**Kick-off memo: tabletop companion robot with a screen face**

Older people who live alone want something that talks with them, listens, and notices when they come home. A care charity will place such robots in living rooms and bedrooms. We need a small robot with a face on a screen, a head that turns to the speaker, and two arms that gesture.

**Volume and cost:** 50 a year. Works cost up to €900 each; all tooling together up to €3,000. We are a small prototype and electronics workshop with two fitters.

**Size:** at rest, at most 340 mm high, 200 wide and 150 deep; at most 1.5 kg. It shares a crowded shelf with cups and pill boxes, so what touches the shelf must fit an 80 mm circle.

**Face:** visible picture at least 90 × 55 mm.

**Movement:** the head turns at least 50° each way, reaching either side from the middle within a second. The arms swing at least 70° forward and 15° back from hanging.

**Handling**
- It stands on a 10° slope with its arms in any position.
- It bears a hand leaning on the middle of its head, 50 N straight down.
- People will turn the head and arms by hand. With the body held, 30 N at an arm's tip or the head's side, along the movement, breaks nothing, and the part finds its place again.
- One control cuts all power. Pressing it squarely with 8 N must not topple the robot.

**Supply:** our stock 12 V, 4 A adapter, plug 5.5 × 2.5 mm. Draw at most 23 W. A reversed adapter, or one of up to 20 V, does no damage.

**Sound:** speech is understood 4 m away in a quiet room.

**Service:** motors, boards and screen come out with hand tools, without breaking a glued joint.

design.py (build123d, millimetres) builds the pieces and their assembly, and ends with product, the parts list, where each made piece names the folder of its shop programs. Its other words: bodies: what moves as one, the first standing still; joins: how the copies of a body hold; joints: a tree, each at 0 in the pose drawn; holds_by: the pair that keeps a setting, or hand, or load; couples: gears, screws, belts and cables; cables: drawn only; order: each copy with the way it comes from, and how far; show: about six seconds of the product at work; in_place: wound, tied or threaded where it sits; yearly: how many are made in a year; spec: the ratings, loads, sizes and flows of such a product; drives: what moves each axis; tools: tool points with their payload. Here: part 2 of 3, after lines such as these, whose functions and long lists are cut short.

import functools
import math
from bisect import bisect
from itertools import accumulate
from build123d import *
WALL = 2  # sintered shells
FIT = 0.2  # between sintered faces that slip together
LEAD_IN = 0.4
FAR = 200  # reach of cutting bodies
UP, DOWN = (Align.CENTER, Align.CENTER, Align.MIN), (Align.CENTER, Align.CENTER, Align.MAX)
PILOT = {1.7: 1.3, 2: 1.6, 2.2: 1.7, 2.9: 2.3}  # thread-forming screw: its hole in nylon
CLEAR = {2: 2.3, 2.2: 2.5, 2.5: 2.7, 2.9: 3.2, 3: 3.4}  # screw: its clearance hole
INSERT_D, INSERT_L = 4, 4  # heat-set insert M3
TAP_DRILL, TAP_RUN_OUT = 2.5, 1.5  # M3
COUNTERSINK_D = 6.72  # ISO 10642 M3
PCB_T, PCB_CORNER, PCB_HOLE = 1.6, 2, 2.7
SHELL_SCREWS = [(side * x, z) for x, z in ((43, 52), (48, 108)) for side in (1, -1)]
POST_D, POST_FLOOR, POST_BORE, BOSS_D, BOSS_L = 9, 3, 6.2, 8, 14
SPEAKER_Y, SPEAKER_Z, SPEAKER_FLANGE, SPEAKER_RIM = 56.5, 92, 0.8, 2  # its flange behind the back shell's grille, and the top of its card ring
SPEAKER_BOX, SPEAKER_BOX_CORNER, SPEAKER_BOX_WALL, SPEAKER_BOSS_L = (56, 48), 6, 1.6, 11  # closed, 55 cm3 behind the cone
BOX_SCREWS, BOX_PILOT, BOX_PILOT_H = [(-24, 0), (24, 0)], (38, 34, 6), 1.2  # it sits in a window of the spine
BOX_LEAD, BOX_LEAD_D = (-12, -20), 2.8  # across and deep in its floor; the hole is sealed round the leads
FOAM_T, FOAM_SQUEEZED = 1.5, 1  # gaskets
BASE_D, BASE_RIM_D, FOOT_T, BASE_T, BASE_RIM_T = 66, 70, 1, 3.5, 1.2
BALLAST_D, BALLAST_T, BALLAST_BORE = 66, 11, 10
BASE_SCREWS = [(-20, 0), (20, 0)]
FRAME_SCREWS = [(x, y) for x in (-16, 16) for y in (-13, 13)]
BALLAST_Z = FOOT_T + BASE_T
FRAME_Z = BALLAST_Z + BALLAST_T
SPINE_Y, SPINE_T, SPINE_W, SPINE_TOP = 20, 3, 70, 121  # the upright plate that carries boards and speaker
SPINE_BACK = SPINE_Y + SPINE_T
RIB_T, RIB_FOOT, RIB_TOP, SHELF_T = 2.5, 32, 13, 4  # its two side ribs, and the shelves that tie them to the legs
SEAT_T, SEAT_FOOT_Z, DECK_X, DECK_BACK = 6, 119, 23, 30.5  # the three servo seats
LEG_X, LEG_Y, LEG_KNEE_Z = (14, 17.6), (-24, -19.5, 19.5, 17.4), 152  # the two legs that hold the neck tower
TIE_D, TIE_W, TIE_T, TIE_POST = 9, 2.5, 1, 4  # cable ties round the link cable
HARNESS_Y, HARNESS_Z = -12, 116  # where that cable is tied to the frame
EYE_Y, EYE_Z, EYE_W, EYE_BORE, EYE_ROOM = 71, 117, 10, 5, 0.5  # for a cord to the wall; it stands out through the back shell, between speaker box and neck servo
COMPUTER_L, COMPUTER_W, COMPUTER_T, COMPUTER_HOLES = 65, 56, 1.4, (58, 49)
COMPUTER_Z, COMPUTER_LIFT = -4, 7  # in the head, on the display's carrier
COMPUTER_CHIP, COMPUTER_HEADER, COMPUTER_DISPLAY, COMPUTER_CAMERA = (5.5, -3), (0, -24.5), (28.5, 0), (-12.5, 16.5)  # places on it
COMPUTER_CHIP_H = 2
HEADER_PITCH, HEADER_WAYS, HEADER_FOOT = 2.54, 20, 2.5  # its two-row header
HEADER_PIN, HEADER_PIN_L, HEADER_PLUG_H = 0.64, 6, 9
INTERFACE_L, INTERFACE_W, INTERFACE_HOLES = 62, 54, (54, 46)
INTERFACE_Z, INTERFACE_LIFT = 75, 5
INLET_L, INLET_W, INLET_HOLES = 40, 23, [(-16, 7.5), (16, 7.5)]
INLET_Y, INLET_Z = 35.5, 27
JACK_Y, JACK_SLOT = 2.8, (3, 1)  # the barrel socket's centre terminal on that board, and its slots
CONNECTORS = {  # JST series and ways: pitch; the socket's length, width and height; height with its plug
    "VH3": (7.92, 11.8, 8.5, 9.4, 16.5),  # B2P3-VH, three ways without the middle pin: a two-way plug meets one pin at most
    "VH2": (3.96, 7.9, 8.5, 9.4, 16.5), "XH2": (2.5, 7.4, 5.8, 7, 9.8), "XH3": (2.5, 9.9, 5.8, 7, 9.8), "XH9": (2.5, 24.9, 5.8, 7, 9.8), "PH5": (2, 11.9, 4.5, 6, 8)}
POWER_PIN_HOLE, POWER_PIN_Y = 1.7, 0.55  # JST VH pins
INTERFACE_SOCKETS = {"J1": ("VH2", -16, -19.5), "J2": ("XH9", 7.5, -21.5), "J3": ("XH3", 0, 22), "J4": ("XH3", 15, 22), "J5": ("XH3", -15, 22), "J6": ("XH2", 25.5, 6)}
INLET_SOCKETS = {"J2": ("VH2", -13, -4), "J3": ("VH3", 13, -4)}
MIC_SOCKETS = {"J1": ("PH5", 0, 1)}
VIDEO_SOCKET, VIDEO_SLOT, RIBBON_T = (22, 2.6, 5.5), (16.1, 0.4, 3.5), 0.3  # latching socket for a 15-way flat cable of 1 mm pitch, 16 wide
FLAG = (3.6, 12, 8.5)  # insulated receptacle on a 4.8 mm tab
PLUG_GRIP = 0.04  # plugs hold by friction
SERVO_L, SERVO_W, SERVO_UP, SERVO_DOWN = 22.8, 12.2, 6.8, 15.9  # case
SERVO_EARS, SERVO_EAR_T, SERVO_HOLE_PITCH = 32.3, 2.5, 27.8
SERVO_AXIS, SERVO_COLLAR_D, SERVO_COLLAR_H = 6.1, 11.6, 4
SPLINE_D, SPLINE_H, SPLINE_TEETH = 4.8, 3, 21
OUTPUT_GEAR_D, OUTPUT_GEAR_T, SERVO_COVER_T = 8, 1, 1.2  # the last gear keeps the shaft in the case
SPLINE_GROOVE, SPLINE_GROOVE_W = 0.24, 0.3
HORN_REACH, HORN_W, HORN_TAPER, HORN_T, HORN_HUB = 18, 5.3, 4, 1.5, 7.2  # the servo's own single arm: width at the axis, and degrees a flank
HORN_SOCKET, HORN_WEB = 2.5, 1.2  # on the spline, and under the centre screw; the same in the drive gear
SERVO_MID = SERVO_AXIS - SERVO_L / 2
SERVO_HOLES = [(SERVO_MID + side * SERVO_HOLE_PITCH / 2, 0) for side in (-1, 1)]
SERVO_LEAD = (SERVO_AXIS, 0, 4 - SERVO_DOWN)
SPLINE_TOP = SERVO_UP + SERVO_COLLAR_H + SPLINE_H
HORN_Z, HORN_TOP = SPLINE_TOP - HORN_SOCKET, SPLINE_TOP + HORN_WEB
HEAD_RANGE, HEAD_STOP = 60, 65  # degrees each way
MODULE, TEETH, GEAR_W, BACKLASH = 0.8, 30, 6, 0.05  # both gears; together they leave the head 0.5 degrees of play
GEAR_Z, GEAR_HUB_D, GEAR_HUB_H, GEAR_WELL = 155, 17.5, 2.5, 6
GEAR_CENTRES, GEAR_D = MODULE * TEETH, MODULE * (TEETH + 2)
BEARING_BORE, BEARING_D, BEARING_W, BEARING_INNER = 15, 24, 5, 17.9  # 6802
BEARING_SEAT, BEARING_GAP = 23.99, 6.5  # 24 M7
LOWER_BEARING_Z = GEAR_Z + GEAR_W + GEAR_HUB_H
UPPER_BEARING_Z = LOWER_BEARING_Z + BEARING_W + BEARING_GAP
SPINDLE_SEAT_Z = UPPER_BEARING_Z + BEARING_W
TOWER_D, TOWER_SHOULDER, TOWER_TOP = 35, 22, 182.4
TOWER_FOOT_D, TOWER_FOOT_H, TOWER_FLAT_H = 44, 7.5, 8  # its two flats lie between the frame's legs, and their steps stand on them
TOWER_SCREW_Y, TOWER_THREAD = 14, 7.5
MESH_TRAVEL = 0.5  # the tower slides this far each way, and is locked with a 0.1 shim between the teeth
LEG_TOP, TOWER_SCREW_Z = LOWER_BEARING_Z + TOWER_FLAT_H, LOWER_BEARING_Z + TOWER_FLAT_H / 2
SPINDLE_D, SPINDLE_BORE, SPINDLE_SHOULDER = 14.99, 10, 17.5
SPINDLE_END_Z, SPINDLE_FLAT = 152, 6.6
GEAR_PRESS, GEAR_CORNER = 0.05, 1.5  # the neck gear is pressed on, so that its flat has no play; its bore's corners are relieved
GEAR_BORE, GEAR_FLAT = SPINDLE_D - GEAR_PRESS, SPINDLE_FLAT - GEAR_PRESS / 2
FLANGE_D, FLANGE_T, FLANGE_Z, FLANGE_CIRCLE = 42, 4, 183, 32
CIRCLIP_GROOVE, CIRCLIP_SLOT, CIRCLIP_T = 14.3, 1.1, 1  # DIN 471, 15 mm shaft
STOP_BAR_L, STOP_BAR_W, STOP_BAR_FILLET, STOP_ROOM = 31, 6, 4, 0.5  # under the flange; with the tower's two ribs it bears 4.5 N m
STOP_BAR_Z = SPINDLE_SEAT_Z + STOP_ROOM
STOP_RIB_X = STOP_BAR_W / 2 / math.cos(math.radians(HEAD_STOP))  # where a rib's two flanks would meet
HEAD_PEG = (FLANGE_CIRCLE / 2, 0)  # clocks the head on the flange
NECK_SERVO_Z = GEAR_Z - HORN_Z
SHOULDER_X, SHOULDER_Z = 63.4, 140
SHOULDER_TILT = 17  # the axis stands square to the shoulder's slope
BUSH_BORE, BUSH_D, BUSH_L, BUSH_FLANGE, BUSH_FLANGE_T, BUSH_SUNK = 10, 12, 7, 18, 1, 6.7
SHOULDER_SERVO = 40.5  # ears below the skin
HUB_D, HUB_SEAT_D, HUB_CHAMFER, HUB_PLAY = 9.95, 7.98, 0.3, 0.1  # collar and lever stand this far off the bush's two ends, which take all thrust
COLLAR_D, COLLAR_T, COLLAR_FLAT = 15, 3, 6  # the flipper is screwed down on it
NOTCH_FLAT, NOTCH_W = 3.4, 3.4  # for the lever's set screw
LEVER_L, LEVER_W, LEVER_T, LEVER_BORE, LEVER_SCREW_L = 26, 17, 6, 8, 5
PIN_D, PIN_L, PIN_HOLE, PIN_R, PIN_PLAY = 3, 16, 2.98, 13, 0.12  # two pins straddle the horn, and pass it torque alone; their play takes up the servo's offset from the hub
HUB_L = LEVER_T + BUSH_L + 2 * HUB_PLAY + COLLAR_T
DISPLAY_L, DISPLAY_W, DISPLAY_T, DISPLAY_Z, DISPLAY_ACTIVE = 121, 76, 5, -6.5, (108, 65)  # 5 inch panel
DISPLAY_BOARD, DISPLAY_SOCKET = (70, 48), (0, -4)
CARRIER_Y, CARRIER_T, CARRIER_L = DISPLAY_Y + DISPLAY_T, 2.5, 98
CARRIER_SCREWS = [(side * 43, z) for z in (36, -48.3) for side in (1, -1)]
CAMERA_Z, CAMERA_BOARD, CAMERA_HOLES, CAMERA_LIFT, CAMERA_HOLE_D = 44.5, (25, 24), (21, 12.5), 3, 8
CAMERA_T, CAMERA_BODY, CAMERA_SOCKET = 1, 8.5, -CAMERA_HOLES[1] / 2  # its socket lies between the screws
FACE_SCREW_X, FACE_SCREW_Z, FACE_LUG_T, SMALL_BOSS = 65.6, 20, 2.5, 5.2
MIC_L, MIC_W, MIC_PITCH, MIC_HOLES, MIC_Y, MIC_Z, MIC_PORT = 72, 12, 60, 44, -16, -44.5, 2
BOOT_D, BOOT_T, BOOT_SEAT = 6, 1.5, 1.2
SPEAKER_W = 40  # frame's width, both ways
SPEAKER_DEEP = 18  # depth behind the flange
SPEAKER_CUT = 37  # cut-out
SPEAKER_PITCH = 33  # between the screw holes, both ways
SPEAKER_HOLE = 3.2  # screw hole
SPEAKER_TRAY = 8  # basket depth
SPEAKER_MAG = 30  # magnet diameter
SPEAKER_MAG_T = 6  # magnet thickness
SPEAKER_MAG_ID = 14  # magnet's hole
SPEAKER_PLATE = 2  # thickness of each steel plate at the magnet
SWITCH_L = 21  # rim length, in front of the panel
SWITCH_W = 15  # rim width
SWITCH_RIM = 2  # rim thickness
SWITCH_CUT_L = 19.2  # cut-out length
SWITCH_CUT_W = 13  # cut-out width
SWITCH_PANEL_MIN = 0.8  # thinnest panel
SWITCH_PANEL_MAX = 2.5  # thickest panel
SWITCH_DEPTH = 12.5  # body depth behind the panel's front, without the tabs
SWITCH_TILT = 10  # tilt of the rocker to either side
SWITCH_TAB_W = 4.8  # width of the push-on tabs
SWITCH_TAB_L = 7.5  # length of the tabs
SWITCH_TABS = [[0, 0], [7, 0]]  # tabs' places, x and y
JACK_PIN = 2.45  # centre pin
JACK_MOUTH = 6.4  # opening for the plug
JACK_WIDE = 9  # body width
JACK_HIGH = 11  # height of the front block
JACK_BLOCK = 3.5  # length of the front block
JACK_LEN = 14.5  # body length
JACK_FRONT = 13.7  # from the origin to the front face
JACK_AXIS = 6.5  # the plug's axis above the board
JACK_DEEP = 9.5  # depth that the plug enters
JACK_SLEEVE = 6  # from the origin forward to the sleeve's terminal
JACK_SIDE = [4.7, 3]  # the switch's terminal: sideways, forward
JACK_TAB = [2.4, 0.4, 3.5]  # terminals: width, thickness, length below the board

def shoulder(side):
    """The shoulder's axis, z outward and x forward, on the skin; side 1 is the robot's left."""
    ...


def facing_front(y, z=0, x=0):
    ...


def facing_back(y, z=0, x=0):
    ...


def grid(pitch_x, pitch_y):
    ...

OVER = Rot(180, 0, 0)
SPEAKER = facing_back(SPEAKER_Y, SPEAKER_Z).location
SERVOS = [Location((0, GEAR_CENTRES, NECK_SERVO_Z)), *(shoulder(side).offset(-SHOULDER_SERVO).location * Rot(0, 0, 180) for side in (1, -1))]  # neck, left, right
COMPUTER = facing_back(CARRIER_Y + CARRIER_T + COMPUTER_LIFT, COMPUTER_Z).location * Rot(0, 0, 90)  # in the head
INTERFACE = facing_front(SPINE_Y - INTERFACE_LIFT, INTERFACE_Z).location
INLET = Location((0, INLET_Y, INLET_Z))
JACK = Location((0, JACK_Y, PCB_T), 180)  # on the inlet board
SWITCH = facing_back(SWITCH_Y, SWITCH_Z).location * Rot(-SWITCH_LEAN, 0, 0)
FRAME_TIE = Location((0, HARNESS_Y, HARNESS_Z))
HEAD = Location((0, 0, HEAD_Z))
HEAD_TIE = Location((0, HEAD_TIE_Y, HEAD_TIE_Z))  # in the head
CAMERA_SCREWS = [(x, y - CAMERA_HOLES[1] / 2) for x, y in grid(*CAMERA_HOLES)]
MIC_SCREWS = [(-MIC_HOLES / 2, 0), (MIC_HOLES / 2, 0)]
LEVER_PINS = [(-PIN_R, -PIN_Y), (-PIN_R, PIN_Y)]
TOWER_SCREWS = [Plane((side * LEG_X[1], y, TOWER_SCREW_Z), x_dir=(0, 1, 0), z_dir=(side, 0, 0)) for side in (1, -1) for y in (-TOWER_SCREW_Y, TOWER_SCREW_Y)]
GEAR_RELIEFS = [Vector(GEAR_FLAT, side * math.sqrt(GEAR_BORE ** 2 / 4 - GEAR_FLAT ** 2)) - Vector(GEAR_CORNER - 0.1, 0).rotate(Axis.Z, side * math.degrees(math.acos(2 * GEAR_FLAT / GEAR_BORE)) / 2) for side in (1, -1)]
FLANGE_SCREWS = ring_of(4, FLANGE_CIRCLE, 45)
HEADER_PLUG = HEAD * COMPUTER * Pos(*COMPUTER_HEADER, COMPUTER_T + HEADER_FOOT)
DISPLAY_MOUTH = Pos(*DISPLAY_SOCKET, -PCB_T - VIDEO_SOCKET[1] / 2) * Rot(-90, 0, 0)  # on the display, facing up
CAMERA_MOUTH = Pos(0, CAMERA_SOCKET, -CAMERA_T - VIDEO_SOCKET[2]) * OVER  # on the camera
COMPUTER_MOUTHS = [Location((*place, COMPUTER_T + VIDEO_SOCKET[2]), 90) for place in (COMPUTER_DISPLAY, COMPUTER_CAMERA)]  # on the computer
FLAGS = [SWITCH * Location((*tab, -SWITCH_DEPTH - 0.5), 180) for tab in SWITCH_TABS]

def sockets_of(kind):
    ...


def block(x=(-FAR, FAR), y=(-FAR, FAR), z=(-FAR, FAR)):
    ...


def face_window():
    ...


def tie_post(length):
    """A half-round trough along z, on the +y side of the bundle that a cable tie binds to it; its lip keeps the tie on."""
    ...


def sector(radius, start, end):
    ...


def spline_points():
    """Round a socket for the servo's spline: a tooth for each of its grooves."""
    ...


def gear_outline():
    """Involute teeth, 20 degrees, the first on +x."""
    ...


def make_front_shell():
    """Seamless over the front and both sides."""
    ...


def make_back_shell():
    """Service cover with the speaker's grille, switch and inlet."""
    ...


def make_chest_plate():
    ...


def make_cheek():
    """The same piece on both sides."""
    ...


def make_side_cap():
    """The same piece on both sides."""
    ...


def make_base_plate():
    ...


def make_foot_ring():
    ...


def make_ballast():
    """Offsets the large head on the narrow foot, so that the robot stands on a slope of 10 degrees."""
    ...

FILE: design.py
def make_frame():
    seat = shoulder(1).offset(-SHOULDER_SERVO).origin
    slope, thick = math.tan(math.radians(SHOULDER_TILT)), SEAT_T / math.cos(math.radians(SHOULDER_TILT))
    seat_x = lambda z: seat.X - (z - seat.Z) * slope
    seat_z = lambda x: seat.Z + (seat.X - x) / slope
    with BuildPart() as legs:  # the neck tower slides in between them; their slanted feet are the shoulder servos' seats
        with BuildSketch(Plane.XZ):
            Polygon((seat_x(SEAT_FOOT_Z), SEAT_FOOT_Z), (LEG_X[1], seat_z(LEG_X[1])), (LEG_X[1], LEG_TOP), (LEG_X[0], LEG_TOP),
                    (LEG_X[0], seat_z(LEG_X[0] + thick)), (seat_x(SEAT_FOOT_Z) - thick, SEAT_FOOT_Z), align=None)
            mirror(about=Plane.YZ)
        extrude(amount=30, both=True)
        with BuildSketch(Plane.YZ):
            Polygon((LEG_Y[3], SEAT_FOOT_Z), (LEG_Y[3], LEG_KNEE_Z), (LEG_Y[2], LOWER_BEARING_Z), (LEG_Y[2], LEG_TOP), (LEG_Y[1], LEG_TOP), (LEG_Y[1], LEG_KNEE_Z),
                    (LEG_Y[0], SHOULDER_Z), (LEG_Y[0], SEAT_FOOT_Z), align=None)
        extrude(amount=30, both=True, mode=Mode.INTERSECT)
        with BuildSketch(Plane.XY.offset(LEG_KNEE_Z)):  # lead-in
            with Locations((-LEG_X[0], LEG_Y[1]), (LEG_X[0], LEG_Y[1])):
                RegularPolygon(2 * LEAD_IN, 4)
        extrude(amount=LEG_TOP - LEG_KNEE_Z, mode=Mode.SUBTRACT)
        with BuildSketch(*TOWER_SCREWS):
            SlotCenterToCenter(2 * MESH_TRAVEL, CLEAR[3])
        extrude(amount=LEG_X[0] - LEG_X[1], mode=Mode.SUBTRACT)
    with BuildPart() as frame:
        with BuildSketch(Plane.XY.offset(FRAME_Z)):  # foot
            with Locations((0, SPINE_BACK)):
                Rectangle(SPINE_W, SPINE_BACK + SPINE_Y, align=(Align.CENTER, Align.MAX))
            Circle(SPINE_W / 2 + 7, mode=Mode.INTERSECT)
        extrude(amount=SPINE_T)
        with Locations((0, 0, FRAME_Z)):
            Cylinder(BALLAST_BORE / 2 - FIT, 3, align=DOWN)
            chamfer(frame.edges().group_by(Axis.Z)[0], LEAD_IN)
            with Locations(*FRAME_SCREWS):
                Cylinder(BOSS_D / 2 - 0.5, 10, align=UP)
        with BuildSketch(facing_front(SPINE_BACK)):  # spine, with an arm to each shell screw
            with Locations((0, FRAME_Z)):
                Rectangle(SPINE_W, SPINE_TOP - FRAME_Z, align=(Align.CENTER, Align.MIN))
            for x, z in SHELL_SCREWS:
                SlotCenterPoint((x - math.copysign(10, x), z), (x, z), POST_D)
            with Locations(*SHELL_SCREWS):
                Circle(CLEAR[2.9] / 2, mode=Mode.SUBTRACT)
            with Locations((0, SPEAKER_Z)):
                RectangleRounded(BOX_PILOT[0] + 2 * FIT, BOX_PILOT[1] + 2 * FIT, BOX_PILOT[2] + FIT, mode=Mode.SUBTRACT)
                with Locations(*BOX_SCREWS):
                    Circle(CLEAR[2.9] / 2, mode=Mode.SUBTRACT)
            with Locations((0, INLET_Z + 19)):  # way for the supply and the speaker's leads
                RectangleRounded(46, 14, 5, mode=Mode.SUBTRACT)
        extrude(amount=SPINE_T)
        for x in (-SPINE_W / 2, SPINE_W / 2 - RIB_T):
            with BuildSketch(Plane.YZ.offset(x)):
                Polygon((SPINE_Y, FRAME_Z), (SPINE_Y, SPINE_TOP), (SPINE_Y - RIB_TOP, SPINE_TOP), (SPINE_Y - RIB_FOOT, FRAME_Z), align=None)
            extrude(amount=RIB_T)
        for side in (1, -1):
            add(block((side * (seat_x(SEAT_FOOT_Z) - thick), side * SPINE_W / 2), (SPINE_Y - RIB_TOP, SPINE_BACK), (SPINE_TOP - SHELF_T, SPINE_TOP)))
        with BuildSketch(facing_front(DECK_BACK)):  # deck for the neck servo
            Polygon((seat_x(SEAT_FOOT_Z), SEAT_FOOT_Z), (DECK_X, NECK_SERVO_Z), (-DECK_X, NECK_SERVO_Z), (-seat_x(SEAT_FOOT_Z), SEAT_FOOT_Z), align=None)
        extrude(amount=DECK_BACK - LEG_Y[3])
        add(legs.part)
        for place, out in zip(SERVOS, (1, -1, 1)):  # servo pockets, open on one side for the lead
            with Locations(place):
                with Locations((SERVO_MID, 5 * out, 0.5)):
                    Box(SERVO_L + 0.5, SERVO_W + 11.5, SERVO_DOWN + 1, align=DOWN, mode=Mode.SUBTRACT)
                with Locations(*SERVO_HOLES):
                    CounterSinkHole(PILOT[2] / 2, PILOT[2] / 2 + 0.2, SEAT_T + 0.5, 90)
        add(block((SERVO_AXIS, 18), (LEG_Y[3], DECK_BACK), (SPINE_TOP, NECK_SERVO_Z - 8)), mode=Mode.SUBTRACT)  # way for the neck servo's lead
        with BuildSketch(Plane.XY.offset(EYE_Z)):  # eye for the cord to the wall
            with Locations((0, EYE_Y)):
                Circle(EYE_W / 2)
                Rectangle(EYE_W, EYE_Y - SPINE_BACK + 1, align=(Align.CENTER, Align.MAX))
                Circle(EYE_BORE / 2, mode=Mode.SUBTRACT)
        extrude(amount=EYE_W)
        with Locations(Location((0, EYE_Y, EYE_Z)), Location((0, EYE_Y, EYE_Z + EYE_W), (180, 0, 0))):  # blunt rims, that spare the cord
            Cone(EYE_BORE / 2 + 1, 0, EYE_BORE / 2 + 1, align=UP, mode=Mode.SUBTRACT)
        with BuildSketch(Plane.XY.offset(HARNESS_Z - TIE_POST)):  # arm that the link cable is tied to
            with Locations((0, HARNESS_Y)):
                Rectangle(TIE_D + 1, SPINE_Y - HARNESS_Y, align=(Align.CENTER, Align.MIN))
                Circle(TIE_D / 2 - 1.5, mode=Mode.SUBTRACT)
        extrude(amount=-SHELF_T)
        with Locations(FRAME_TIE):
            add(tie_post(TIE_POST))
        with Locations(INTERFACE):
            with Locations(*grid(*INTERFACE_HOLES)):
                Cylinder(SMALL_BOSS / 2 + 0.2, INTERFACE_LIFT, align=DOWN)
                CounterSinkHole(PILOT[2.2] / 2, PILOT[2.2] / 2 + 0.3, INTERFACE_LIFT + 1.5, 90)
        for x, y in INLET_HOLES:  # brackets under the inlet board
            with BuildSketch(Plane.YZ.offset(x)):
                Polygon((SPINE_BACK, INLET_Z - 2.5), (SPINE_BACK, FRAME_Z + 1), (INLET_Y + y - 2, INLET_Z - 7), (INLET_Y + y - 2, INLET_Z - 2.5), align=None)
            extrude(amount=WALL, both=True)
            with Locations(INLET * Pos(x, y)):
                Cylinder(SMALL_BOSS / 2, 7, align=DOWN)
                CounterSinkHole(PILOT[2.2] / 2, PILOT[2.2] / 2 + 0.3, 7, 90)
        with Locations(*[Location((x, y, FRAME_Z), (180, 0, 0)) for x, y in FRAME_SCREWS]):
            CounterSinkHole(PILOT[2.9] / 2, PILOT[2.9] / 2 + LEAD_IN, 10, 90)
    return frame.part


def make_speaker_box():
    """The closed room behind the speaker's cone; z = 0 lies under the speaker's flange."""
    back = SPINE_BACK - SPEAKER_Y
    with BuildPart() as box:
        with BuildSketch(Plane.XY.offset(back)):
            RectangleRounded(*SPEAKER_BOX, SPEAKER_BOX_CORNER)
        extrude(amount=-back - FOAM_SQUEEZED)
        with BuildSketch(Plane.XY.offset(back)):
            RectangleRounded(*BOX_PILOT)
        extrude(amount=-BOX_PILOT_H)
        chamfer(box.edges().group_by(Axis.Z)[0], LEAD_IN)
        with BuildSketch(Plane.XY.offset(back + SPEAKER_BOX_WALL)):
            RectangleRounded(*(size - 2 * SPEAKER_BOX_WALL for size in SPEAKER_BOX), SPEAKER_BOX_CORNER - SPEAKER_BOX_WALL)
        extrude(amount=-back - FOAM_SQUEEZED - 2 * SPEAKER_BOX_WALL, mode=Mode.SUBTRACT)
        Hole(SPEAKER_CUT / 2, SPEAKER_TRAY)
        with Locations(*grid(SPEAKER_PITCH, SPEAKER_PITCH)):  # the flange sits on these, with the gasket squeezed beside them
            Cylinder(SMALL_BOSS / 2, FOAM_SQUEEZED, align=DOWN)
            with Locations((0, 0, -FOAM_SQUEEZED)):
                Cylinder(BOSS_D / 2 - 0.5, SPEAKER_BOSS_L - FOAM_SQUEEZED, align=DOWN)
            CounterSinkHole(PILOT[2.9] / 2, PILOT[2.9] / 2 + LEAD_IN, SPEAKER_BOSS_L - 1.5, 90)
        with Locations(*[Location((x, y, back), (180, 0, 0)) for x, y in BOX_SCREWS]):
            Cylinder(BOSS_D / 2 - 0.5, SPEAKER_BOSS_L - 2, align=DOWN)
            CounterSinkHole(PILOT[2.9] / 2, PILOT[2.9] / 2 + LEAD_IN, SPEAKER_BOSS_L - 3.5, 90)
        with Locations(Plane((BOX_LEAD[0], -SPEAKER_BOX[1] / 2, BOX_LEAD[1]), z_dir=(0, -1, 0))):
            Hole(BOX_LEAD_D / 2, 2 * SPEAKER_BOX_WALL)
    return box.part


def make_speaker_gasket():
    with BuildPart() as gasket:
        with BuildSketch():
            Circle(SPEAKER_W / 2 + 0.6)
            Circle(SPEAKER_CUT / 2, mode=Mode.SUBTRACT)
        extrude(amount=FOAM_T)
    return gasket.part


# ================================================================ drives
def make_shoulder_hub():
    """z = 0 is its inner end; the collar's flat and the set screw's notch face +x."""
    with BuildPart() as hub:
        Cylinder(HUB_SEAT_D / 2, HUB_L, align=UP)
        with Locations((0, 0, HUB_L)):
            Cylinder(HUB_D / 2, HUB_L - LEVER_T, align=DOWN)
            Cylinder(COLLAR_D / 2, COLLAR_T, align=DOWN)
        rims = hub.edges().filter_by(GeomType.CIRCLE).group_by(Axis.Z)
        chamfer([rims[k].sort_by(SortBy.RADIUS)[-1] for k in (0, 1, -1)], HUB_CHAMFER)
        Hole(CLEAR[3] / 2)
        add(block((COLLAR_FLAT, FAR)), mode=Mode.SUBTRACT)
        with Locations((NOTCH_FLAT, 0, LEVER_T / 2)):
            Box(HUB_D, HUB_D, NOTCH_W, align=(Align.MIN, Align.CENTER, Align.CENTER), mode=Mode.SUBTRACT)
    return hub.part


def make_shoulder_lever():
    """Holds the hub in its bush. Its pins point to the front, and slide over the servo's horn as the front shell goes on."""
    with BuildPart() as lever:
        with BuildSketch():
            with Locations(((LEVER_W - LEVER_L) / 2, 0)):
                SlotOverall(LEVER_L, LEVER_W)
        extrude(amount=LEVER_T)
        with Locations((0, 0, LEVER_T)):
            CounterSinkHole(LEVER_BORE / 2, LEVER_BORE / 2 + HUB_CHAMFER, LEVER_T, 90)
            with Locations(*LEVER_PINS):
                CounterSinkHole(PIN_HOLE / 2, PIN_HOLE / 2 + HUB_CHAMFER, LEVER_T, 90)
        with Locations(Plane((LEVER_W / 2, 0, LEVER_T / 2), z_dir=(1, 0, 0))):
            Hole(1.5, LEVER_W / 2)  # M3
    return lever.part


def make_drive_gear():
    """Sits on the servo's 21-tooth spline, in the place of a horn."""
    with BuildPart() as gear:
        extrude(gear_outline(), amount=GEAR_W)
        with Locations((0, 0, GEAR_W)):
            CounterBoreHole(CLEAR[2] / 2, GEAR_WELL / 2, GEAR_W - HORN_SOCKET - HORN_WEB, GEAR_W)
        with BuildSketch():
            Polygon(*spline_points(), align=None)
        extrude(amount=HORN_SOCKET, mode=Mode.SUBTRACT)
        Cone(SPLINE_D / 2 + HUB_CHAMFER, 0, SPLINE_D / 2 + HUB_CHAMFER, align=UP, mode=Mode.SUBTRACT)
    return gear.part


def make_neck_gear():
    """Its bore has a flat, toward +x, for the spindle's."""
    with BuildPart() as gear:
        extrude(gear_outline(), amount=GEAR_W)
        Cylinder(GEAR_HUB_D / 2, GEAR_W + GEAR_HUB_H, align=UP)
        with BuildSketch():
            Circle(GEAR_BORE / 2)
            with Locations((GEAR_FLAT, 0)):
                Rectangle(GEAR_D, GEAR_D, align=(Align.MAX, Align.CENTER), mode=Mode.INTERSECT)
            with Locations(*GEAR_RELIEFS):
                Circle(GEAR_CORNER)
        extrude(amount=GEAR_W + GEAR_HUB_H, mode=Mode.SUBTRACT)
        with Locations((0, 0, GEAR_W + GEAR_HUB_H)):
            Cone(0, GEAR_BORE / 2 + LEAD_IN, GEAR_BORE / 2 + LEAD_IN, align=DOWN, mode=Mode.SUBTRACT)
    return gear.part


def make_spindle():
    """Hollow for the link cable; z = 0 is the flange's top."""
    top = FLANGE_Z + FLANGE_T
    with BuildPart() as spindle:
        with BuildSketch(Plane.XZ):
            steps = [(SPINDLE_BORE, top), (FLANGE_D, top), (FLANGE_D, FLANGE_Z), (SPINDLE_SHOULDER, FLANGE_Z), (SPINDLE_SHOULDER, SPINDLE_SEAT_Z), (SPINDLE_D, SPINDLE_SEAT_Z),
                     (SPINDLE_D, GEAR_Z), (CIRCLIP_GROOVE, GEAR_Z), (CIRCLIP_GROOVE, GEAR_Z - CIRCLIP_SLOT), (SPINDLE_D, GEAR_Z - CIRCLIP_SLOT), (SPINDLE_D, SPINDLE_END_Z), (SPINDLE_BORE, SPINDLE_END_Z)]
            Polygon(*[(d / 2, z - top) for d, z in steps], align=None)
        revolve(axis=Axis.Z)
        rims = spindle.edges().filter_by(GeomType.CIRCLE).group_by(Axis.Z)
        chamfer(rims[0] + rims[-1], LEAD_IN)
        with BuildSketch(Plane.XY.offset(STOP_BAR_Z - top)) as bar:
            Rectangle(STOP_BAR_W, FLANGE_D)
            Circle(STOP_BAR_L / 2, mode=Mode.INTERSECT)
            Circle(SPINDLE_SHOULDER / 2)
            fillet([v for v in bar.vertices() if 1 < abs(v.Y) < SPINDLE_SHOULDER / 2], STOP_BAR_FILLET)
            Circle(SPINDLE_BORE / 2, mode=Mode.SUBTRACT)
        extrude(amount=FLANGE_Z - STOP_BAR_Z)
        add(block((-10, 10), (-SPINDLE_FLAT, -10), (-FAR, LOWER_BEARING_Z - top)), mode=Mode.SUBTRACT)
        with Locations(Location((0, 0, -FLANGE_T), (180, 0, 0))):
            with Locations(*FLANGE_SCREWS):
                CounterSinkHole(CLEAR[3] / 2, COUNTERSINK_D / 2, FLANGE_T, 90)
            with Locations(HEAD_PEG):
                Hole(CLEAR[3] / 2, FLANGE_T)
    return spindle.part


def make_neck_tower():
    """Housing of both neck bearings; z = 0 is its underside. The spindle's stop bar meets the two ribs on its top."""
    top, seat = TOWER_TOP - LOWER_BEARING_Z, SPINDLE_SEAT_Z - LOWER_BEARING_Z
    with BuildPart() as tower:
        Cylinder(TOWER_D / 2, seat, align=UP)
        Cylinder(TOWER_FOOT_D / 2, TOWER_FOOT_H, align=UP)
        for side in (1, -1):
            add(block((side * LEG_X[0], side * FAR), z=(0, TOWER_FLAT_H)), mode=Mode.SUBTRACT)
        with BuildSketch(Plane.XY.offset(seat)):
            with PolarLocations(STOP_RIB_X, 2):
                add(sector(TOWER_D / 2, HEAD_STOP - 90, 90 - HEAD_STOP))
            Circle(TOWER_D / 2, mode=Mode.INTERSECT)
            Circle(BEARING_SEAT / 2 + LEAD_IN, mode=Mode.SUBTRACT)
        extrude(amount=top - seat)
        Hole(TOWER_SHOULDER / 2)
        with Locations((0, 0, seat), OVER):
            CounterSinkHole(BEARING_SEAT / 2, BEARING_SEAT / 2 + LEAD_IN, BEARING_W, 90)
        with Locations(*[Pos(0, 0, -LOWER_BEARING_Z) * place.offset(LEG_X[0] - LEG_X[1]).location for place in TOWER_SCREWS]):
            CounterBoreHole(TAP_DRILL / 2, 1.5, TOWER_THREAD, TOWER_THREAD + TAP_RUN_OUT)  # M3
    return tower.part


# ================================================================ inside the head
def make_display_gasket():
    with BuildPart() as gasket:
        with BuildSketch():
            with Locations((0, DISPLAY_Z)):
                RectangleRounded(DISPLAY_L - 1, DISPLAY_W - 1, 2)
            add(face_window(), mode=Mode.SUBTRACT)
        extrude(amount=FOAM_T)
    return gasket.part


def make_display_carrier():
    """Presses the display on its gasket, and carries camera and computer; z = 0 lies on the display's back, and +z points forward."""
    with BuildPart() as carrier:
        with BuildSketch() as plate:
            with Locations((0, DISPLAY_Z)):
                RectangleRounded(CARRIER_L, DISPLAY_W - 4, 4)
            for x, z in CARRIER_SCREWS:
                SlotCenterPoint((x, z - math.copysign(6, z)), (x, z), SMALL_BOSS + 1.4)
            with Locations((0, CAMERA_Z - CAMERA_HOLES[1] / 2 - 3)):
                RectangleRounded(CAMERA_BOARD[0] + 3, CAMERA_BOARD[1] + 2, 3)
            with Locations((0, DISPLAY_Z)):
                RectangleRounded(DISPLAY_BOARD[0] + 10, DISPLAY_BOARD[1] + 4, 4, mode=Mode.SUBTRACT)
            with Locations(*CARRIER_SCREWS):
                Circle(CLEAR[2.2] / 2, mode=Mode.SUBTRACT)
            with Locations((0, CAMERA_Z)):
                RectangleRounded(CAMERA_BODY + 0.6, CAMERA_BODY + 0.6, 0.3, mode=Mode.SUBTRACT)
        extrude(amount=-CARRIER_T)
        with Locations(*[Location((x, CAMERA_Z + y, -CARRIER_T - CAMERA_LIFT), (180, 0, 0)) for x, y in CAMERA_SCREWS]):
            Cylinder(2.2, CAMERA_LIFT, align=DOWN)
            CounterSinkHole(PILOT[1.7] / 2, PILOT[1.7] / 2 + 0.2, CAMERA_LIFT + CARRIER_T, 90)
        with Locations(*[Location((x, COMPUTER_Z + z, -CARRIER_T - COMPUTER_LIFT), (180, 0, 0)) for z, x in grid(*COMPUTER_HOLES)]):
            Cylinder(SMALL_BOSS / 2, COMPUTER_LIFT, align=DOWN)
            CounterSinkHole(PILOT[2.2] / 2, PILOT[2.2] / 2 + 0.3, COMPUTER_LIFT - 1, 90)
    return carrier.part


def make_mic_boot():
    with BuildPart() as boot:
        Cylinder(BOOT_D / 2, BOOT_T, align=UP)
        Hole(MIC_PORT / 2)
    return boot.part


# ================================================================ circuit boards
def bare_board(length, width, holes, sockets):
    with BuildPart() as board:
        with BuildSketch():
            RectangleRounded(length, width, PCB_CORNER)
            with Locations(*holes):
                Circle(PCB_HOLE / 2, mode=Mode.SUBTRACT)
            for kind, x, y in sockets.values():
                if kind.startswith("VH"):  # the power sockets' thick pins
                    with Locations((x, y + POWER_PIN_Y)):
                        with GridLocations(CONNECTORS[kind][0], 0, 2, 1):
                            Circle(POWER_PIN_HOLE / 2, mode=Mode.SUBTRACT)
        extrude(amount=PCB_T)
    return board.part


def make_interface_board():
    return bare_board(INTERFACE_L, INTERFACE_W, grid(*INTERFACE_HOLES), INTERFACE_SOCKETS)


def make_inlet_board():
    with BuildPart() as board:
        add(bare_board(INLET_L, INLET_W, INLET_HOLES, INLET_SOCKETS))
        with BuildSketch():  # plated slots for the barrel socket
            with Locations((0, JACK_Y), (0, JACK_Y + JACK_SLEEVE), Location((-JACK_SIDE[0], JACK_Y + JACK_SIDE[1]), 90)):
                SlotOverall(*JACK_SLOT)
        extrude(amount=PCB_T, mode=Mode.SUBTRACT)
    return board.part


def make_mic_board():
    return bare_board(MIC_L, MIC_W, MIC_SCREWS, MIC_SOCKETS)


# ================================================================ bought parts
def make_pan_screw(d, length, head_d, head_h, point):
    """Cross-recessed; thread-forming screws have a point."""
    tip = 0.8 * d if point else 0.12 * d
    with BuildPart() as screw:
        with BuildSketch(Plane.XZ):
            Polygon((0, -length), (0.09 * d if point else d / 2 - tip, -length), (d / 2, tip - length), (d / 2, 0), (head_d / 2, 0), (head_d / 2, 0.55 * head_h), (head_d / 3, head_h), (0, head_h), align=None)
        revolve(axis=Axis.Z)
        with Locations((0, 0, head_h)):
            Box(0.55 * head_d, 0.12 * head_d, 0.6 * head_h, align=DOWN, mode=Mode.SUBTRACT)
            Box(0.12 * head_d, 0.55 * head_d, 0.6 * head_h, align=DOWN, mode=Mode.SUBTRACT)
    return screw.part


def make_tapping_screw(d, length):
    return make_pan_screw(d, length, round(1.9 * d, 1), round(0.83 * d, 1), True)


def make_machine_screw(d, length):
    return make_pan_screw(d, length, {2: 4, 3: 5.6}[d], 0.8 * d, False)


def make_countersunk_screw():
    """ISO 10642 M3 x 8."""
    with BuildPart() as screw:
        Cylinder(1.5, 8, align=DOWN)
        chamfer(screw.edges().group_by(Axis.Z)[0], 0.3)
        Cone(1.5, COUNTERSINK_D / 2, COUNTERSINK_D / 2 - 1.5, align=DOWN)
        with BuildSketch():
            RegularPolygon(1, 6, major_radius=False)
        extrude(amount=-1.3, mode=Mode.SUBTRACT)
    return screw.part


def make_sleeve(outer, bore, length, align=UP):
    """Heat-set inserts and bearing rings."""
    with BuildPart() as sleeve:
        Cylinder(outer / 2, length, align=align)
        Hole(bore / 2)
    return sleeve.part


def make_bearing_inner():
    with BuildPart() as ring:
        add(make_sleeve(BEARING_INNER, BEARING_BORE, BEARING_W))
        chamfer(ring.edges().filter_by(GeomType.CIRCLE).group_by(SortBy.RADIUS)[0], 0.3)
    return ring.part


def make_bearing_outer():
    """The outer ring, with balls and shields."""
    with BuildPart() as ring:
        add(make_sleeve(BEARING_D, BEARING_D - 3, BEARING_W))
        chamfer(ring.edges().filter_by(GeomType.CIRCLE).group_by(SortBy.RADIUS)[-1], 0.3)
        with Locations((0, 0, 0.3)):
            add(make_sleeve(BEARING_D - 2, BEARING_INNER + 0.2, BEARING_W - 0.6))
    return ring.part


def make_set_screw():
    """ISO 4026 M3."""
    with BuildPart() as screw:
        Cylinder(1.5, LEVER_SCREW_L, align=DOWN)
        chamfer(screw.edges().group_by(Axis.Z)[0], 0.35)
        with BuildSketch():
            RegularPolygon(0.75, 6, major_radius=False)
        extrude(amount=-2, mode=Mode.SUBTRACT)
    return screw.part


def make_dowel():
    """ISO 2338."""
    with BuildPart() as pin:
        Cylinder(PIN_D / 2, PIN_L, align=UP)
        chamfer(pin.edges().filter_by(GeomType.CIRCLE), 0.3)
    return pin.part


def make_circlip():
    inner, lug, gap, wide = CIRCLIP_GROOVE / 2, 3.6, 3.3, 3.4
    with BuildPart() as ring:
        with BuildSketch():
            with Locations((0, 0.45)):
                Circle(inner + 1.75)
            with Locations((0, -0.6 * inner)):
                Rectangle(gap + 2 * wide, inner, align=(Align.CENTER, Align.MAX))
            Circle(inner + lug, mode=Mode.INTERSECT)
            Circle(inner, mode=Mode.SUBTRACT)
            Rectangle(gap, 2 * inner, align=(Align.CENTER, Align.MAX), mode=Mode.SUBTRACT)
            with Locations(*[(side * (gap + wide) / 2, -8.4) for side in (1, -1)]):
                Circle(0.85, mode=Mode.SUBTRACT)
        extrude(amount=CIRCLIP_T)
    return ring.part

def make_bush():
    with BuildPart() as bush:
        Cylinder(BUSH_D / 2, BUSH_L - BUSH_FLANGE_T, align=DOWN)
        chamfer(bush.edges().group_by(Axis.Z)[0], LEAD_IN)
        Cylinder(BUSH_FLANGE / 2, BUSH_FLANGE_T, align=UP)
        with Locations((0, 0, BUSH_FLANGE_T)):
            CounterSinkHole(BUSH_BORE / 2, BUSH_BORE / 2 + 0.3, BUSH_L, 90)
    return bush.part


def make_cable_tie():
    r = TIE_D / 2
    with BuildPart() as tie:
        with BuildSketch():
            Circle(r + TIE_T)
            Circle(r, mode=Mode.SUBTRACT)
        extrude(amount=TIE_W / 2, both=True)
        with Locations((-r - 2.1, 0)):
            Box(3.6, 5, 4.7)
    return tie.part


def make_servo_case():
    with BuildPart() as case:
        with BuildSketch(Plane.XY.offset(-SERVO_DOWN)):
            with Locations((SERVO_MID, 0)):
                RectangleRounded(SERVO_L, SERVO_W, 0.6)
        extrude(amount=SERVO_UP + SERVO_DOWN)
        with BuildSketch():
            with Locations((SERVO_MID, 0)):
                RectangleRounded(SERVO_EARS, SERVO_W, 1)
            with Locations(*SERVO_HOLES):
                Circle(1.05, mode=Mode.SUBTRACT)
        extrude(amount=SERVO_EAR_T)
        with BuildSketch(Plane.XY.offset(SERVO_UP)):  # covers of the last two gears
            Circle(SERVO_COLLAR_D / 2)
            with Locations((-6.6, 0)):
                Circle(2.8)
        extrude(amount=SERVO_COLLAR_H)
        with Locations((0, 0, SERVO_UP + SERVO_COLLAR_H)):
            Hole(SPLINE_D / 2 + 0.05, 2)
            with Locations((0, 0, 0.05 - SERVO_COVER_T)):
                Cylinder(OUTPUT_GEAR_D / 2 + 0.2, OUTPUT_GEAR_T + 0.1, align=DOWN, mode=Mode.SUBTRACT)
        with Locations(SERVO_LEAD):
            Box(3, 3.9, 1.7, mode=Mode.SUBTRACT)
    return case.part


def make_servo_output():
    with BuildPart() as output:
        with Locations((0, 0, SPLINE_TOP)):
            Cylinder(SPLINE_D / 2, SPLINE_H + SERVO_COVER_T, align=DOWN)
            with Locations((0, 0, -SPLINE_H - SERVO_COVER_T)):
                Cylinder(OUTPUT_GEAR_D / 2, OUTPUT_GEAR_T, align=DOWN)
            with PolarLocations(SPLINE_D / 2, SPLINE_TEETH):
                Box(2 * SPLINE_GROOVE, SPLINE_GROOVE_W, SPLINE_H - 0.4, align=DOWN, mode=Mode.SUBTRACT)
            Hole(1, SPLINE_H + 1)  # M2
    return output.part


def make_servo_horn():
    """Its arm points to -x."""
    taper = math.radians(HORN_TAPER)
    tip = (HORN_W / 2 - HORN_REACH * math.tan(taper)) * math.cos(taper) / (1 - math.sin(taper))
    x, y = tip - HORN_REACH - tip * math.sin(taper), tip * math.cos(taper)
    with BuildPart() as horn:
        with BuildSketch(Plane.XY.offset(HORN_TOP)):
            with BuildLine():
                Polyline((x, -y), (0, -HORN_W / 2), (0, HORN_W / 2), (x, y))
                ThreePointArc((x, y), (-HORN_REACH, 0), (x, -y))
            make_face()
            with Locations(*[(-HORN_REACH * share, 0) for share in (0.48, 0.62, 0.76, 0.9)]):
                Circle(0.5, mode=Mode.SUBTRACT)
        extrude(amount=-HORN_T)
        with Locations((0, 0, HORN_Z)):
            Cylinder(HORN_HUB / 2, HORN_TOP - HORN_Z, align=UP)
        with BuildSketch(Plane.XY.offset(HORN_Z)):
            Polygon(*spline_points(), align=None)
        extrude(amount=HORN_SOCKET, mode=Mode.SUBTRACT)
        Hole(CLEAR[2] / 2, 2 * SPLINE_TOP)
    return horn.part


def make_speaker_frame():
    a, b = SPEAKER_CUT / 2 - 1.5, min(SPEAKER_MAG / 2 + 3, SPEAKER_CUT / 2 - 2)
    with BuildPart() as frame:
        with BuildSketch(Plane.XZ):  # 0.8 mm sheet, pressed to a bowl
            with BuildLine():
                Polyline((0, -SPEAKER_TRAY), (b, -SPEAKER_TRAY), (a + 0.9, 0), (a + 0.9, 0.8), (a, 0.8), (b - 0.9, -SPEAKER_TRAY + 0.8), (0, -SPEAKER_TRAY + 0.8), close=True)
            make_face()
        revolve(axis=Axis.Z)
        with PolarLocations((a + b) / 2, 4):
            with Locations((0, 0, -SPEAKER_TRAY * 0.48)):
                Box(12, SPEAKER_CUT * 0.42, SPEAKER_TRAY * 0.5, mode=Mode.SUBTRACT)  # windows behind the cone
        with BuildSketch():
            with BuildSketch(mode=Mode.PRIVATE) as rounds:
                Circle(SPEAKER_W / 2)
                with GridLocations(SPEAKER_PITCH, SPEAKER_PITCH, 2, 2):
                    Circle(SPEAKER_HOLE)
            make_hull(rounds.sketch.edges())
            Circle(a, mode=Mode.SUBTRACT)
            with GridLocations(SPEAKER_PITCH, SPEAKER_PITCH, 2, 2):
                Circle(SPEAKER_HOLE / 2, mode=Mode.SUBTRACT)
        extrude(amount=0.8)
        with Locations((0, 0, -SPEAKER_TRAY), (0, 0, -SPEAKER_TRAY - SPEAKER_PLATE - SPEAKER_MAG_T)):
            Cylinder(SPEAKER_MAG / 2 - 1, SPEAKER_PLATE, align=(Align.CENTER, Align.CENTER, Align.MAX))
        with Locations((0, 0, -SPEAKER_TRAY)):
            Cylinder(SPEAKER_MAG_ID / 2 - 2, SPEAKER_DEEP - SPEAKER_TRAY, align=(Align.CENTER, Align.CENTER, Align.MAX))  # the pole
    return frame.part


def make_speaker_magnet():
    with BuildPart() as magnet:
        with Locations((0, 0, -SPEAKER_TRAY - SPEAKER_PLATE)):
            Cylinder(SPEAKER_MAG / 2, SPEAKER_MAG_T, align=(Align.CENTER, Align.CENTER, Align.MAX))
            Cylinder(SPEAKER_MAG_ID / 2, SPEAKER_MAG_T, align=(Align.CENTER, Align.CENTER, Align.MAX), mode=Mode.SUBTRACT)
        chamfer(magnet.edges().filter_by(GeomType.CIRCLE), 0.5)
    return magnet.part


def make_speaker_cone():
    a, c, low, roll = SPEAKER_CUT / 2 - 1.5, SPEAKER_MAG_ID / 2 - 1.4, -SPEAKER_TRAY + 2.5, 0.08 * SPEAKER_W
    with BuildPart() as cone:
        with BuildSketch(Plane.XZ):  # edge, half-round roll, cone and dust cap: one curve drawn twice, 0.4 mm apart
            with BuildLine():
                for z in (0.8, 1.2):
                    Line((a + 1.5, z), (a - 0.5, z))
                    ThreePointArc((a - 0.5, z), (a - 0.5 - roll / 2, z + 0.35 * roll), (a - 0.5 - roll, z))
                    Line((a - 0.5 - roll, z), (c, low + z))
                    ThreePointArc((c, low + z), (c / 2, low + z + 0.26 * c), (0, low + z + 0.35 * c))
                Line((a + 1.5, 0.8), (a + 1.5, 1.2))
                Line((0, low + 0.35 * c + 0.8), (0, low + 0.35 * c + 1.2))
            make_face()
        revolve(axis=Axis.Z)
        with BuildSketch(Plane.XY.offset(0.8)):  # the card ring that holds the edge down
            Circle(SPEAKER_W / 2 - 0.5)
            Circle(a + 0.5, mode=Mode.SUBTRACT)
            with GridLocations(SPEAKER_PITCH, SPEAKER_PITCH, 2, 2):
                Circle(SPEAKER_HOLE, mode=Mode.SUBTRACT)
        extrude(amount=1.2)
    return cone.part


def make_speaker_terminals():
    inner = SPEAKER_MAG / 2 - 0.9
    long = min(SPEAKER_CUT / 2 - 0.8, SPEAKER_MAG / 2 + 8) - inner  # so that the tags pass the cut-out
    with BuildPart() as terminals:
        with Locations((0, -inner, -SPEAKER_TRAY)):
            Box(10, 2.8, 1, align=(Align.CENTER, Align.MAX, Align.MAX))  # fibre board under the bowl's floor
        with Locations((-3, -inner, -SPEAKER_TRAY - 1), (3, -inner, -SPEAKER_TRAY - 1)):
            Box(2.4, long, 0.5, align=(Align.CENTER, Align.MAX, Align.MAX))
    return terminals.part


def make_switch_housing():
    with BuildPart() as housing:
        with Locations((0, 0, SWITCH_RIM / 2)):
            Box(SWITCH_L, SWITCH_W, SWITCH_RIM)
        fillet(housing.edges().filter_by(Axis.Z), 1)
        chamfer(housing.faces().sort_by(Axis.Z)[-1].edges(), 0.5)
        with Locations((0, 0, -SWITCH_DEPTH / 2)):
            Box(SWITCH_CUT_L - 0.3, SWITCH_CUT_W - 0.3, SWITCH_DEPTH)
        with BuildSketch(Plane.XZ):  # snap wedges at both ends; their slopes take every panel thickness
            end = SWITCH_CUT_L / 2 - 0.2
            Polygon((end, -SWITCH_PANEL_MIN), (end + 0.75, -SWITCH_PANEL_MAX - 0.4), (end, -SWITCH_DEPTH * 0.65), align=None)
            mirror(about=Plane.YZ)
        extrude(amount=SWITCH_CUT_W * 0.22, both=True)
        with Locations((0, 0, -2.5 - SWITCH_L / 10)):  # well for the rocker
            Box(SWITCH_CUT_L - 2.3, SWITCH_CUT_W - 1.7, SWITCH_L, align=(Align.CENTER, Align.CENTER, Align.MIN), mode=Mode.SUBTRACT)
        with Locations(Location((0, 0, SWITCH_RIM / 2), (90, 0, 0))):
            Cylinder(0.65, SWITCH_CUT_W - 0.8, mode=Mode.SUBTRACT)  # the rocker's pivots snap in here
        with Locations(*[(x, y, -SWITCH_DEPTH - SWITCH_TAB_L / 2) for x, y in SWITCH_TABS]):
            Box(0.8, SWITCH_TAB_W, SWITCH_TAB_L)
        with Locations(*[Location((x, y, -SWITCH_DEPTH - SWITCH_TAB_L * 0.6), (0, 90, 0)) for x, y in SWITCH_TABS]):
            Cylinder(SWITCH_TAB_W / 7, 2, mode=Mode.SUBTRACT)
    return housing.part


def make_switch_rocker():
    r, slope = SWITCH_CUT_L / 2 - 1.3, math.tan(math.radians(SWITCH_TILT))
    top = SWITCH_RIM / 2 + 0.3  # height of the V's bottom above the pivot
    with BuildPart() as level:
        with BuildSketch(Plane.XZ):
            Circle(r)
            Polygon((0, top), (r, top + r * slope), (r, -2), (-r, -2), (-r, top + r * slope), align=None, mode=Mode.INTERSECT)
        extrude(amount=SWITCH_CUT_W / 2 - 1, both=True)
        with Locations(Location((0, 0, 0), (90, 0, 0))):
            Cylinder(0.6, SWITCH_CUT_W - 0.9)
        with BuildSketch(Plane(Location((0.55 * r, 0, top + 0.55 * r * slope), (0, -SWITCH_TILT, 0)))):
            Rectangle(r * 0.4, 0.6)  # I: on
        extrude(amount=-0.2, mode=Mode.SUBTRACT)
        with BuildSketch(Plane(Location((-0.55 * r, 0, top + 0.55 * r * slope), (0, SWITCH_TILT, 0)))):
            Circle(r * 0.2)  # O: off
            Circle(r * 0.2 - 0.5, mode=Mode.SUBTRACT)
        extrude(amount=-0.2, mode=Mode.SUBTRACT)
    with BuildPart() as rocker:
        with Locations(Location((0, 0, SWITCH_RIM / 2), (0, -SWITCH_TILT, 0))):
            add(level.part)
    return rocker.part


def make_flag_receptacle():
    """z = 0 is its mouth; the wire leaves toward -y."""
    with BuildPart() as flag:
        with Locations((0, SWITCH_TAB_W / 2 + 1.2)):
            Box(*FLAG, align=(Align.CENTER, Align.MAX, Align.MAX))
        fillet(flag.edges().filter_by(Axis.Y), 0.8)
        Box(0.8 - PLUG_GRIP, SWITCH_TAB_W, SWITCH_TAB_L, align=DOWN, mode=Mode.SUBTRACT)
    return flag.part


def video_socket():
    """z = 0 is its mouth."""
    with BuildPart() as socket:
        Box(*VIDEO_SOCKET, align=DOWN)
        Box(*VIDEO_SLOT, align=DOWN, mode=Mode.SUBTRACT)
    return socket.part


def make_computer():
    """Single-board computer, 65 x 56, with M2.5 holes on 58 x 49."""
    with BuildPart() as board:
        with BuildSketch():
            RectangleRounded(COMPUTER_L, COMPUTER_W, 3)
            with Locations(*grid(*COMPUTER_HOLES)):
                Circle(CLEAR[2.5] / 2, mode=Mode.SUBTRACT)
        extrude(amount=COMPUTER_T)
    return board.part


def components(parts):
    """On the computer's board: (x, y, length, width, height) each."""
    with BuildPart() as fitted:
        for x, y, *size in parts:
            with Locations((x, y, COMPUTER_T)):
                Box(*size, align=UP)
    return fitted.part


def make_computer_shields():
    """Processor lid, radio shield, and USB, HDMI and power sockets."""
    return components([(*COMPUTER_CHIP, 14, 14, COMPUTER_CHIP_H), (20, -13, 10, 12, 1.6), (-27.5, -3, 14, 13, 7), (0.5, 23, 15, 11.5, 6), (21, 26, 7.5, 5.6, 2.8)])


def make_computer_sockets():
    """The 40-pin header, and the display, camera and sound sockets."""
    header = (*COMPUTER_HEADER, HEADER_WAYS * HEADER_PITCH, 2 * HEADER_PITCH, HEADER_FOOT)
    with BuildPart() as sockets:
        add(components([header, (-21, 22, 7, 12, 6)]))
        with Locations(*COMPUTER_MOUTHS):
            add(video_socket())
        with Locations((*COMPUTER_HEADER, COMPUTER_T + HEADER_FOOT)):
            with GridLocations(HEADER_PITCH, HEADER_PITCH, HEADER_WAYS, 2):
                Box(HEADER_PIN, HEADER_PIN, HEADER_PIN_L, align=UP)
    return sockets.part


def make_header_plug():
    with BuildPart() as plug:
        Box(HEADER_WAYS * HEADER_PITCH, 2 * HEADER_PITCH, HEADER_PLUG_H, align=UP)
        with Locations((0, HEADER_PITCH)):
            Box(4, 2, HEADER_PLUG_H, align=UP)  # key
        with GridLocations(HEADER_PITCH, HEADER_PITCH, HEADER_WAYS, 2):
            Box(HEADER_PIN - PLUG_GRIP, HEADER_PIN - PLUG_GRIP, HEADER_PIN_L + 0.5, align=UP, mode=Mode.SUBTRACT)
    return plug.part


def make_heat_sink():
    with BuildPart() as sink:
        Box(14, 14, 7, align=UP)
        with Locations((0, 0, 1.5)):
            with GridLocations(2.6, 0, 5, 1):
                Box(1.6, 14, 7, align=UP, mode=Mode.SUBTRACT)
    return sink.part


def make_display():
    """z = 0 is the panel's back."""
    with BuildPart() as panel:
        with BuildSketch():
            RectangleRounded(DISPLAY_L, DISPLAY_W, 1.5)
        extrude(amount=DISPLAY_T)
        with Locations((0, 0, DISPLAY_T)):
            Box(*DISPLAY_ACTIVE, 0.3, align=DOWN, mode=Mode.SUBTRACT)  # the active area lies inside the steel frame
    return panel.part


def make_display_driver():
    with BuildPart() as driver:
        Box(*DISPLAY_BOARD, PCB_T, align=DOWN)
        with Locations(DISPLAY_MOUTH):
            add(video_socket())
        with Locations((-18, 8, -PCB_T), (16, 10, -PCB_T)):  # bridge and backlight chips
            Box(10, 10, 1.4, align=DOWN)
    return driver.part


def make_camera():
    """z = 0 is the board's front, under the lens."""
    with BuildPart() as camera:
        with BuildSketch():
            with Locations((0, 9.5 - CAMERA_BOARD[1] / 2 - 2.5)):
                RectangleRounded(*CAMERA_BOARD, 2)
            with Locations(*CAMERA_SCREWS):
                Circle(1.05, mode=Mode.SUBTRACT)
        extrude(amount=-CAMERA_T)
        with Locations(CAMERA_MOUTH):
            add(video_socket())
    return camera.part


def make_camera_lens():
    with BuildPart() as lens:
        Box(CAMERA_BODY, CAMERA_BODY, 6, align=UP)
        Cylinder(3.6, 10, align=UP)
        with Locations((0, 0, 10)):
            CounterSinkHole(1, 2, 1.5, 90)
    return lens.part


def make_socket(kind):
    """A shrouded header, with a key slot in its -y wall."""
    _, length, width, height, _ = CONNECTORS[kind]
    with BuildPart() as socket:
        Box(length, width, height, align=UP)
        with Locations((0, 0, height / 4)):
            Box(length - 1.2, width - 1.2, height, align=UP, mode=Mode.SUBTRACT)
            with Locations((0, -width / 2)):
                Box(1.6, 2, height, align=UP, mode=Mode.SUBTRACT)
    return socket.part


def make_plug(kind):
    _, length, width, height, mated = CONNECTORS[kind]
    with BuildPart() as plug:
        with Locations((0, 0, height / 4)):
            Box(length - 1.2 + PLUG_GRIP, width - 1.2 + PLUG_GRIP, mated - height / 4, align=UP)
            with Locations((0, 0.6 - width / 2)):
                Box(1.5, 1.2, mated - height / 4, align=UP)  # key
    return plug.part


def make_jack_body():
    back = JACK_LEN - JACK_FRONT
    with BuildPart() as body:
        with Locations((0, JACK_BLOCK / 2 - JACK_FRONT, JACK_HIGH / 2)):
            Box(JACK_WIDE, JACK_BLOCK, JACK_HIGH)
        with Locations((0, back, JACK_AXIS / 2)):
            Box(JACK_WIDE, JACK_LEN - 1, JACK_AXIS, align=(Align.CENTER, Align.MAX, Align.CENTER))
        with Locations(Location((0, back, JACK_AXIS), (90, 0, 0))):
            Cylinder(0.9 * (JACK_HIGH - JACK_AXIS), JACK_LEN - 1, align=(Align.CENTER, Align.CENTER, Align.MIN))  # round back
        with Locations(Location((0, -JACK_FRONT, JACK_AXIS), (90, 0, 0))):
            Cylinder(JACK_MOUTH / 2, JACK_DEEP, align=(Align.CENTER, Align.CENTER, Align.MAX), mode=Mode.SUBTRACT)
        side, ahead = JACK_SIDE
        with Locations((side, -ahead, 0)):
            Box(2 * JACK_TAB[1], JACK_TAB[0], 2 * JACK_TAB[2], mode=Mode.SUBTRACT)  # room for the switch's terminal
    return body.part


def make_jack_metal():
    wide, thick, long = JACK_TAB
    side, ahead = JACK_SIDE
    with BuildPart() as metal:
        with Locations(Location((0, JACK_DEEP - JACK_FRONT, JACK_AXIS), (90, 0, 0))):
            Cylinder(JACK_PIN / 2, JACK_DEEP - 1, align=(Align.CENTER, Align.CENTER, Align.MIN))
            fillet(metal.edges().group_by(Axis.Y)[0], 0.3 * JACK_PIN)
        with Locations((0, 0, -long / 2), (0, -JACK_SLEEVE, -long / 2)):
            Box(wide, thick, long)
        with Locations((side, -ahead, 0)):
            Box(thick, wide, 2 * long)
    return metal.part


# ================================================================ assembly
if __name__ == "__main__":
    LEFT, RIGHT = Pos(SHOULDER_X, 0, SHOULDER_Z), Pos(-SHOULDER_X, 0, SHOULDER_Z)
    BOTH_SIDES = [HEAD, HEAD * Rot(0, 180, 0)]
    BEARINGS = [Pos(0, 0, LOWER_BEARING_Z), Pos(0, 0, UPPER_BEARING_Z)]
    cheek, side_cap, mic_boot, hub, lever = make_cheek(), make_side_cap(), make_mic_boot(), make_shoulder_hub(), make_shoulder_lever()
    countersunk, small_screw, insert = make_countersunk_screw(), make_tapping_screw(2.2, 6.5), make_sleeve(INSERT_D, 3, INSERT_L, DOWN)
    assembly = Compound(children=[
        Location() * make_front_shell(),  # Front shell-1
        Location() * make_back_shell(),  # Back shell-1
        *[facing_back(SPINE_BACK + POST_FLOOR, z, x) * make_tapping_screw(2.9, 16) for x, z in SHELL_SCREWS],  # Shell screw
        Location() * make_chest_plate(),  # Chest plate-1
        Location() * make_foot_ring(),  # Foot ring-1
        Pos(0, 0, FOOT_T) * make_base_plate(),  # Base plate-1
        *[Pos(x, y, FOOT_T) * OVER * countersunk for x, y in BASE_SCREWS],  # Base screw
        Pos(0, 0, BALLAST_Z) * make_ballast(),  # Ballast-1
        Location() * make_frame(),  # Frame-1
        *[Pos(x, y, BALLAST_Z) * OVER * make_tapping_screw(2.9, 19) for x, y in FRAME_SCREWS],  # Frame screw
        SPEAKER * make_speaker_frame(),  # Speaker basket-1
        SPEAKER * make_speaker_magnet(),  # Speaker magnet-1
        SPEAKER * make_speaker_cone(),  # Speaker cone-1
        SPEAKER * make_speaker_terminals(),  # Speaker terminals-1
        SPEAKER * Pos(0, 0, -FOAM_T) * make_speaker_gasket(),  # Speaker gasket-1
        SPEAKER * make_speaker_box(),  # Speaker box-1
        *[facing_front(SPINE_Y, SPEAKER_Z + z, x) * make_tapping_screw(2.9, 9.5) for x, z in BOX_SCREWS],  # Box screw
        *[SPEAKER * Pos(x, y, SPEAKER_FLANGE) * make_tapping_screw(2.9, 9.5) for x, y in grid(SPEAKER_PITCH, SPEAKER_PITCH)],  # Speaker screw
        SWITCH * make_switch_housing(),  # Switch housing-1
        SWITCH * make_switch_rocker(),  # Switch rocker-1
        *[place * make_flag_receptacle() for place in FLAGS],  # Switch receptacle
        INLET * make_inlet_board(),  # Inlet board-1
        INLET * JACK * make_jack_body(),  # Barrel socket-1
        INLET * JACK * make_jack_metal(),  # Barrel contacts-1
        *[INLET * Pos(x, y, PCB_T) * small_screw for x, y in INLET_HOLES],  # Inlet screw
        INTERFACE * make_interface_board(),  # Interface board-1
        *[INTERFACE * Pos(x, y, PCB_T) * small_screw for x, y in grid(*INTERFACE_HOLES)],  # Interface screw
        *[place * make_socket("VH2") for place in sockets_of("VH2")],  # Power socket
        *[place * make_plug("VH2") for place in sockets_of("VH2")],  # Power plug
        *[place * make_socket("VH3") for place in sockets_of("VH3")],  # Switch socket
        *[place * make_plug("VH3") for place in sockets_of("VH3")],  # Switch plug
        *[place * make_socket("XH9") for place in sockets_of("XH9")],  # Link socket
        *[place * make_plug("XH9") for place in sockets_of("XH9")],  # Link plug
        *[place * make_socket("XH3") for place in sockets_of("XH3")],  # Servo socket
        *[place * make_plug("XH3") for place in sockets_of("XH3")],  # Servo plug
        *[place * make_socket("XH2") for place in sockets_of("XH2")],  # Speaker socket
        *[place * make_plug("XH2") for place in sockets_of("XH2")],  # Speaker plug
        HEAD * COMPUTER * make_computer(),  # Computer-1
        HEAD * COMPUTER * make_computer_shields(),  # Computer shields-1
        HEAD * COMPUTER * make_computer_sockets(),  # Computer sockets-1
        HEAD * COMPUTER * Pos(*COMPUTER_CHIP, COMPUTER_T + COMPUTER_CHIP_H) * make_heat_sink(),  # Heat sink-1
        HEADER_PLUG * make_header_plug(),  # Header plug-1
        *[HEAD * COMPUTER * Pos(x, y, COMPUTER_T) * small_screw for x, y in grid(*COMPUTER_HOLES)],  # Computer screw
        *[place * make_cable_tie() for place in (FRAME_TIE, HEAD * HEAD_TIE)],  # Cable tie
        *[place * make_servo_case() for place in SERVOS],  # Servo case
        *[place * Pos(x, y, SERVO_EAR_T) * make_tapping_screw(2, 8) for place in SERVOS for x, y in SERVO_HOLES],  # Servo screw
        *[place * make_servo_output() for place in SERVOS],  # Servo output
        *[place * make_servo_horn() for place in SERVOS[1:]],  # Servo horn
        *[place * Pos(0, 0, HORN_TOP) * make_machine_screw(2, 4) for place in SERVOS],  # Centre screw
        SERVOS[0] * Pos(0, 0, HORN_Z) * make_drive_gear(),  # Drive gear-1
        Location((0, 0, GEAR_Z), -90) * make_neck_gear(),  # Neck gear-1
        Pos(0, 0, GEAR_Z - CIRCLIP_T) * make_circlip(),  # Circlip-1
        *[place * make_bearing_outer() for place in BEARINGS],  # Bearing outer ring
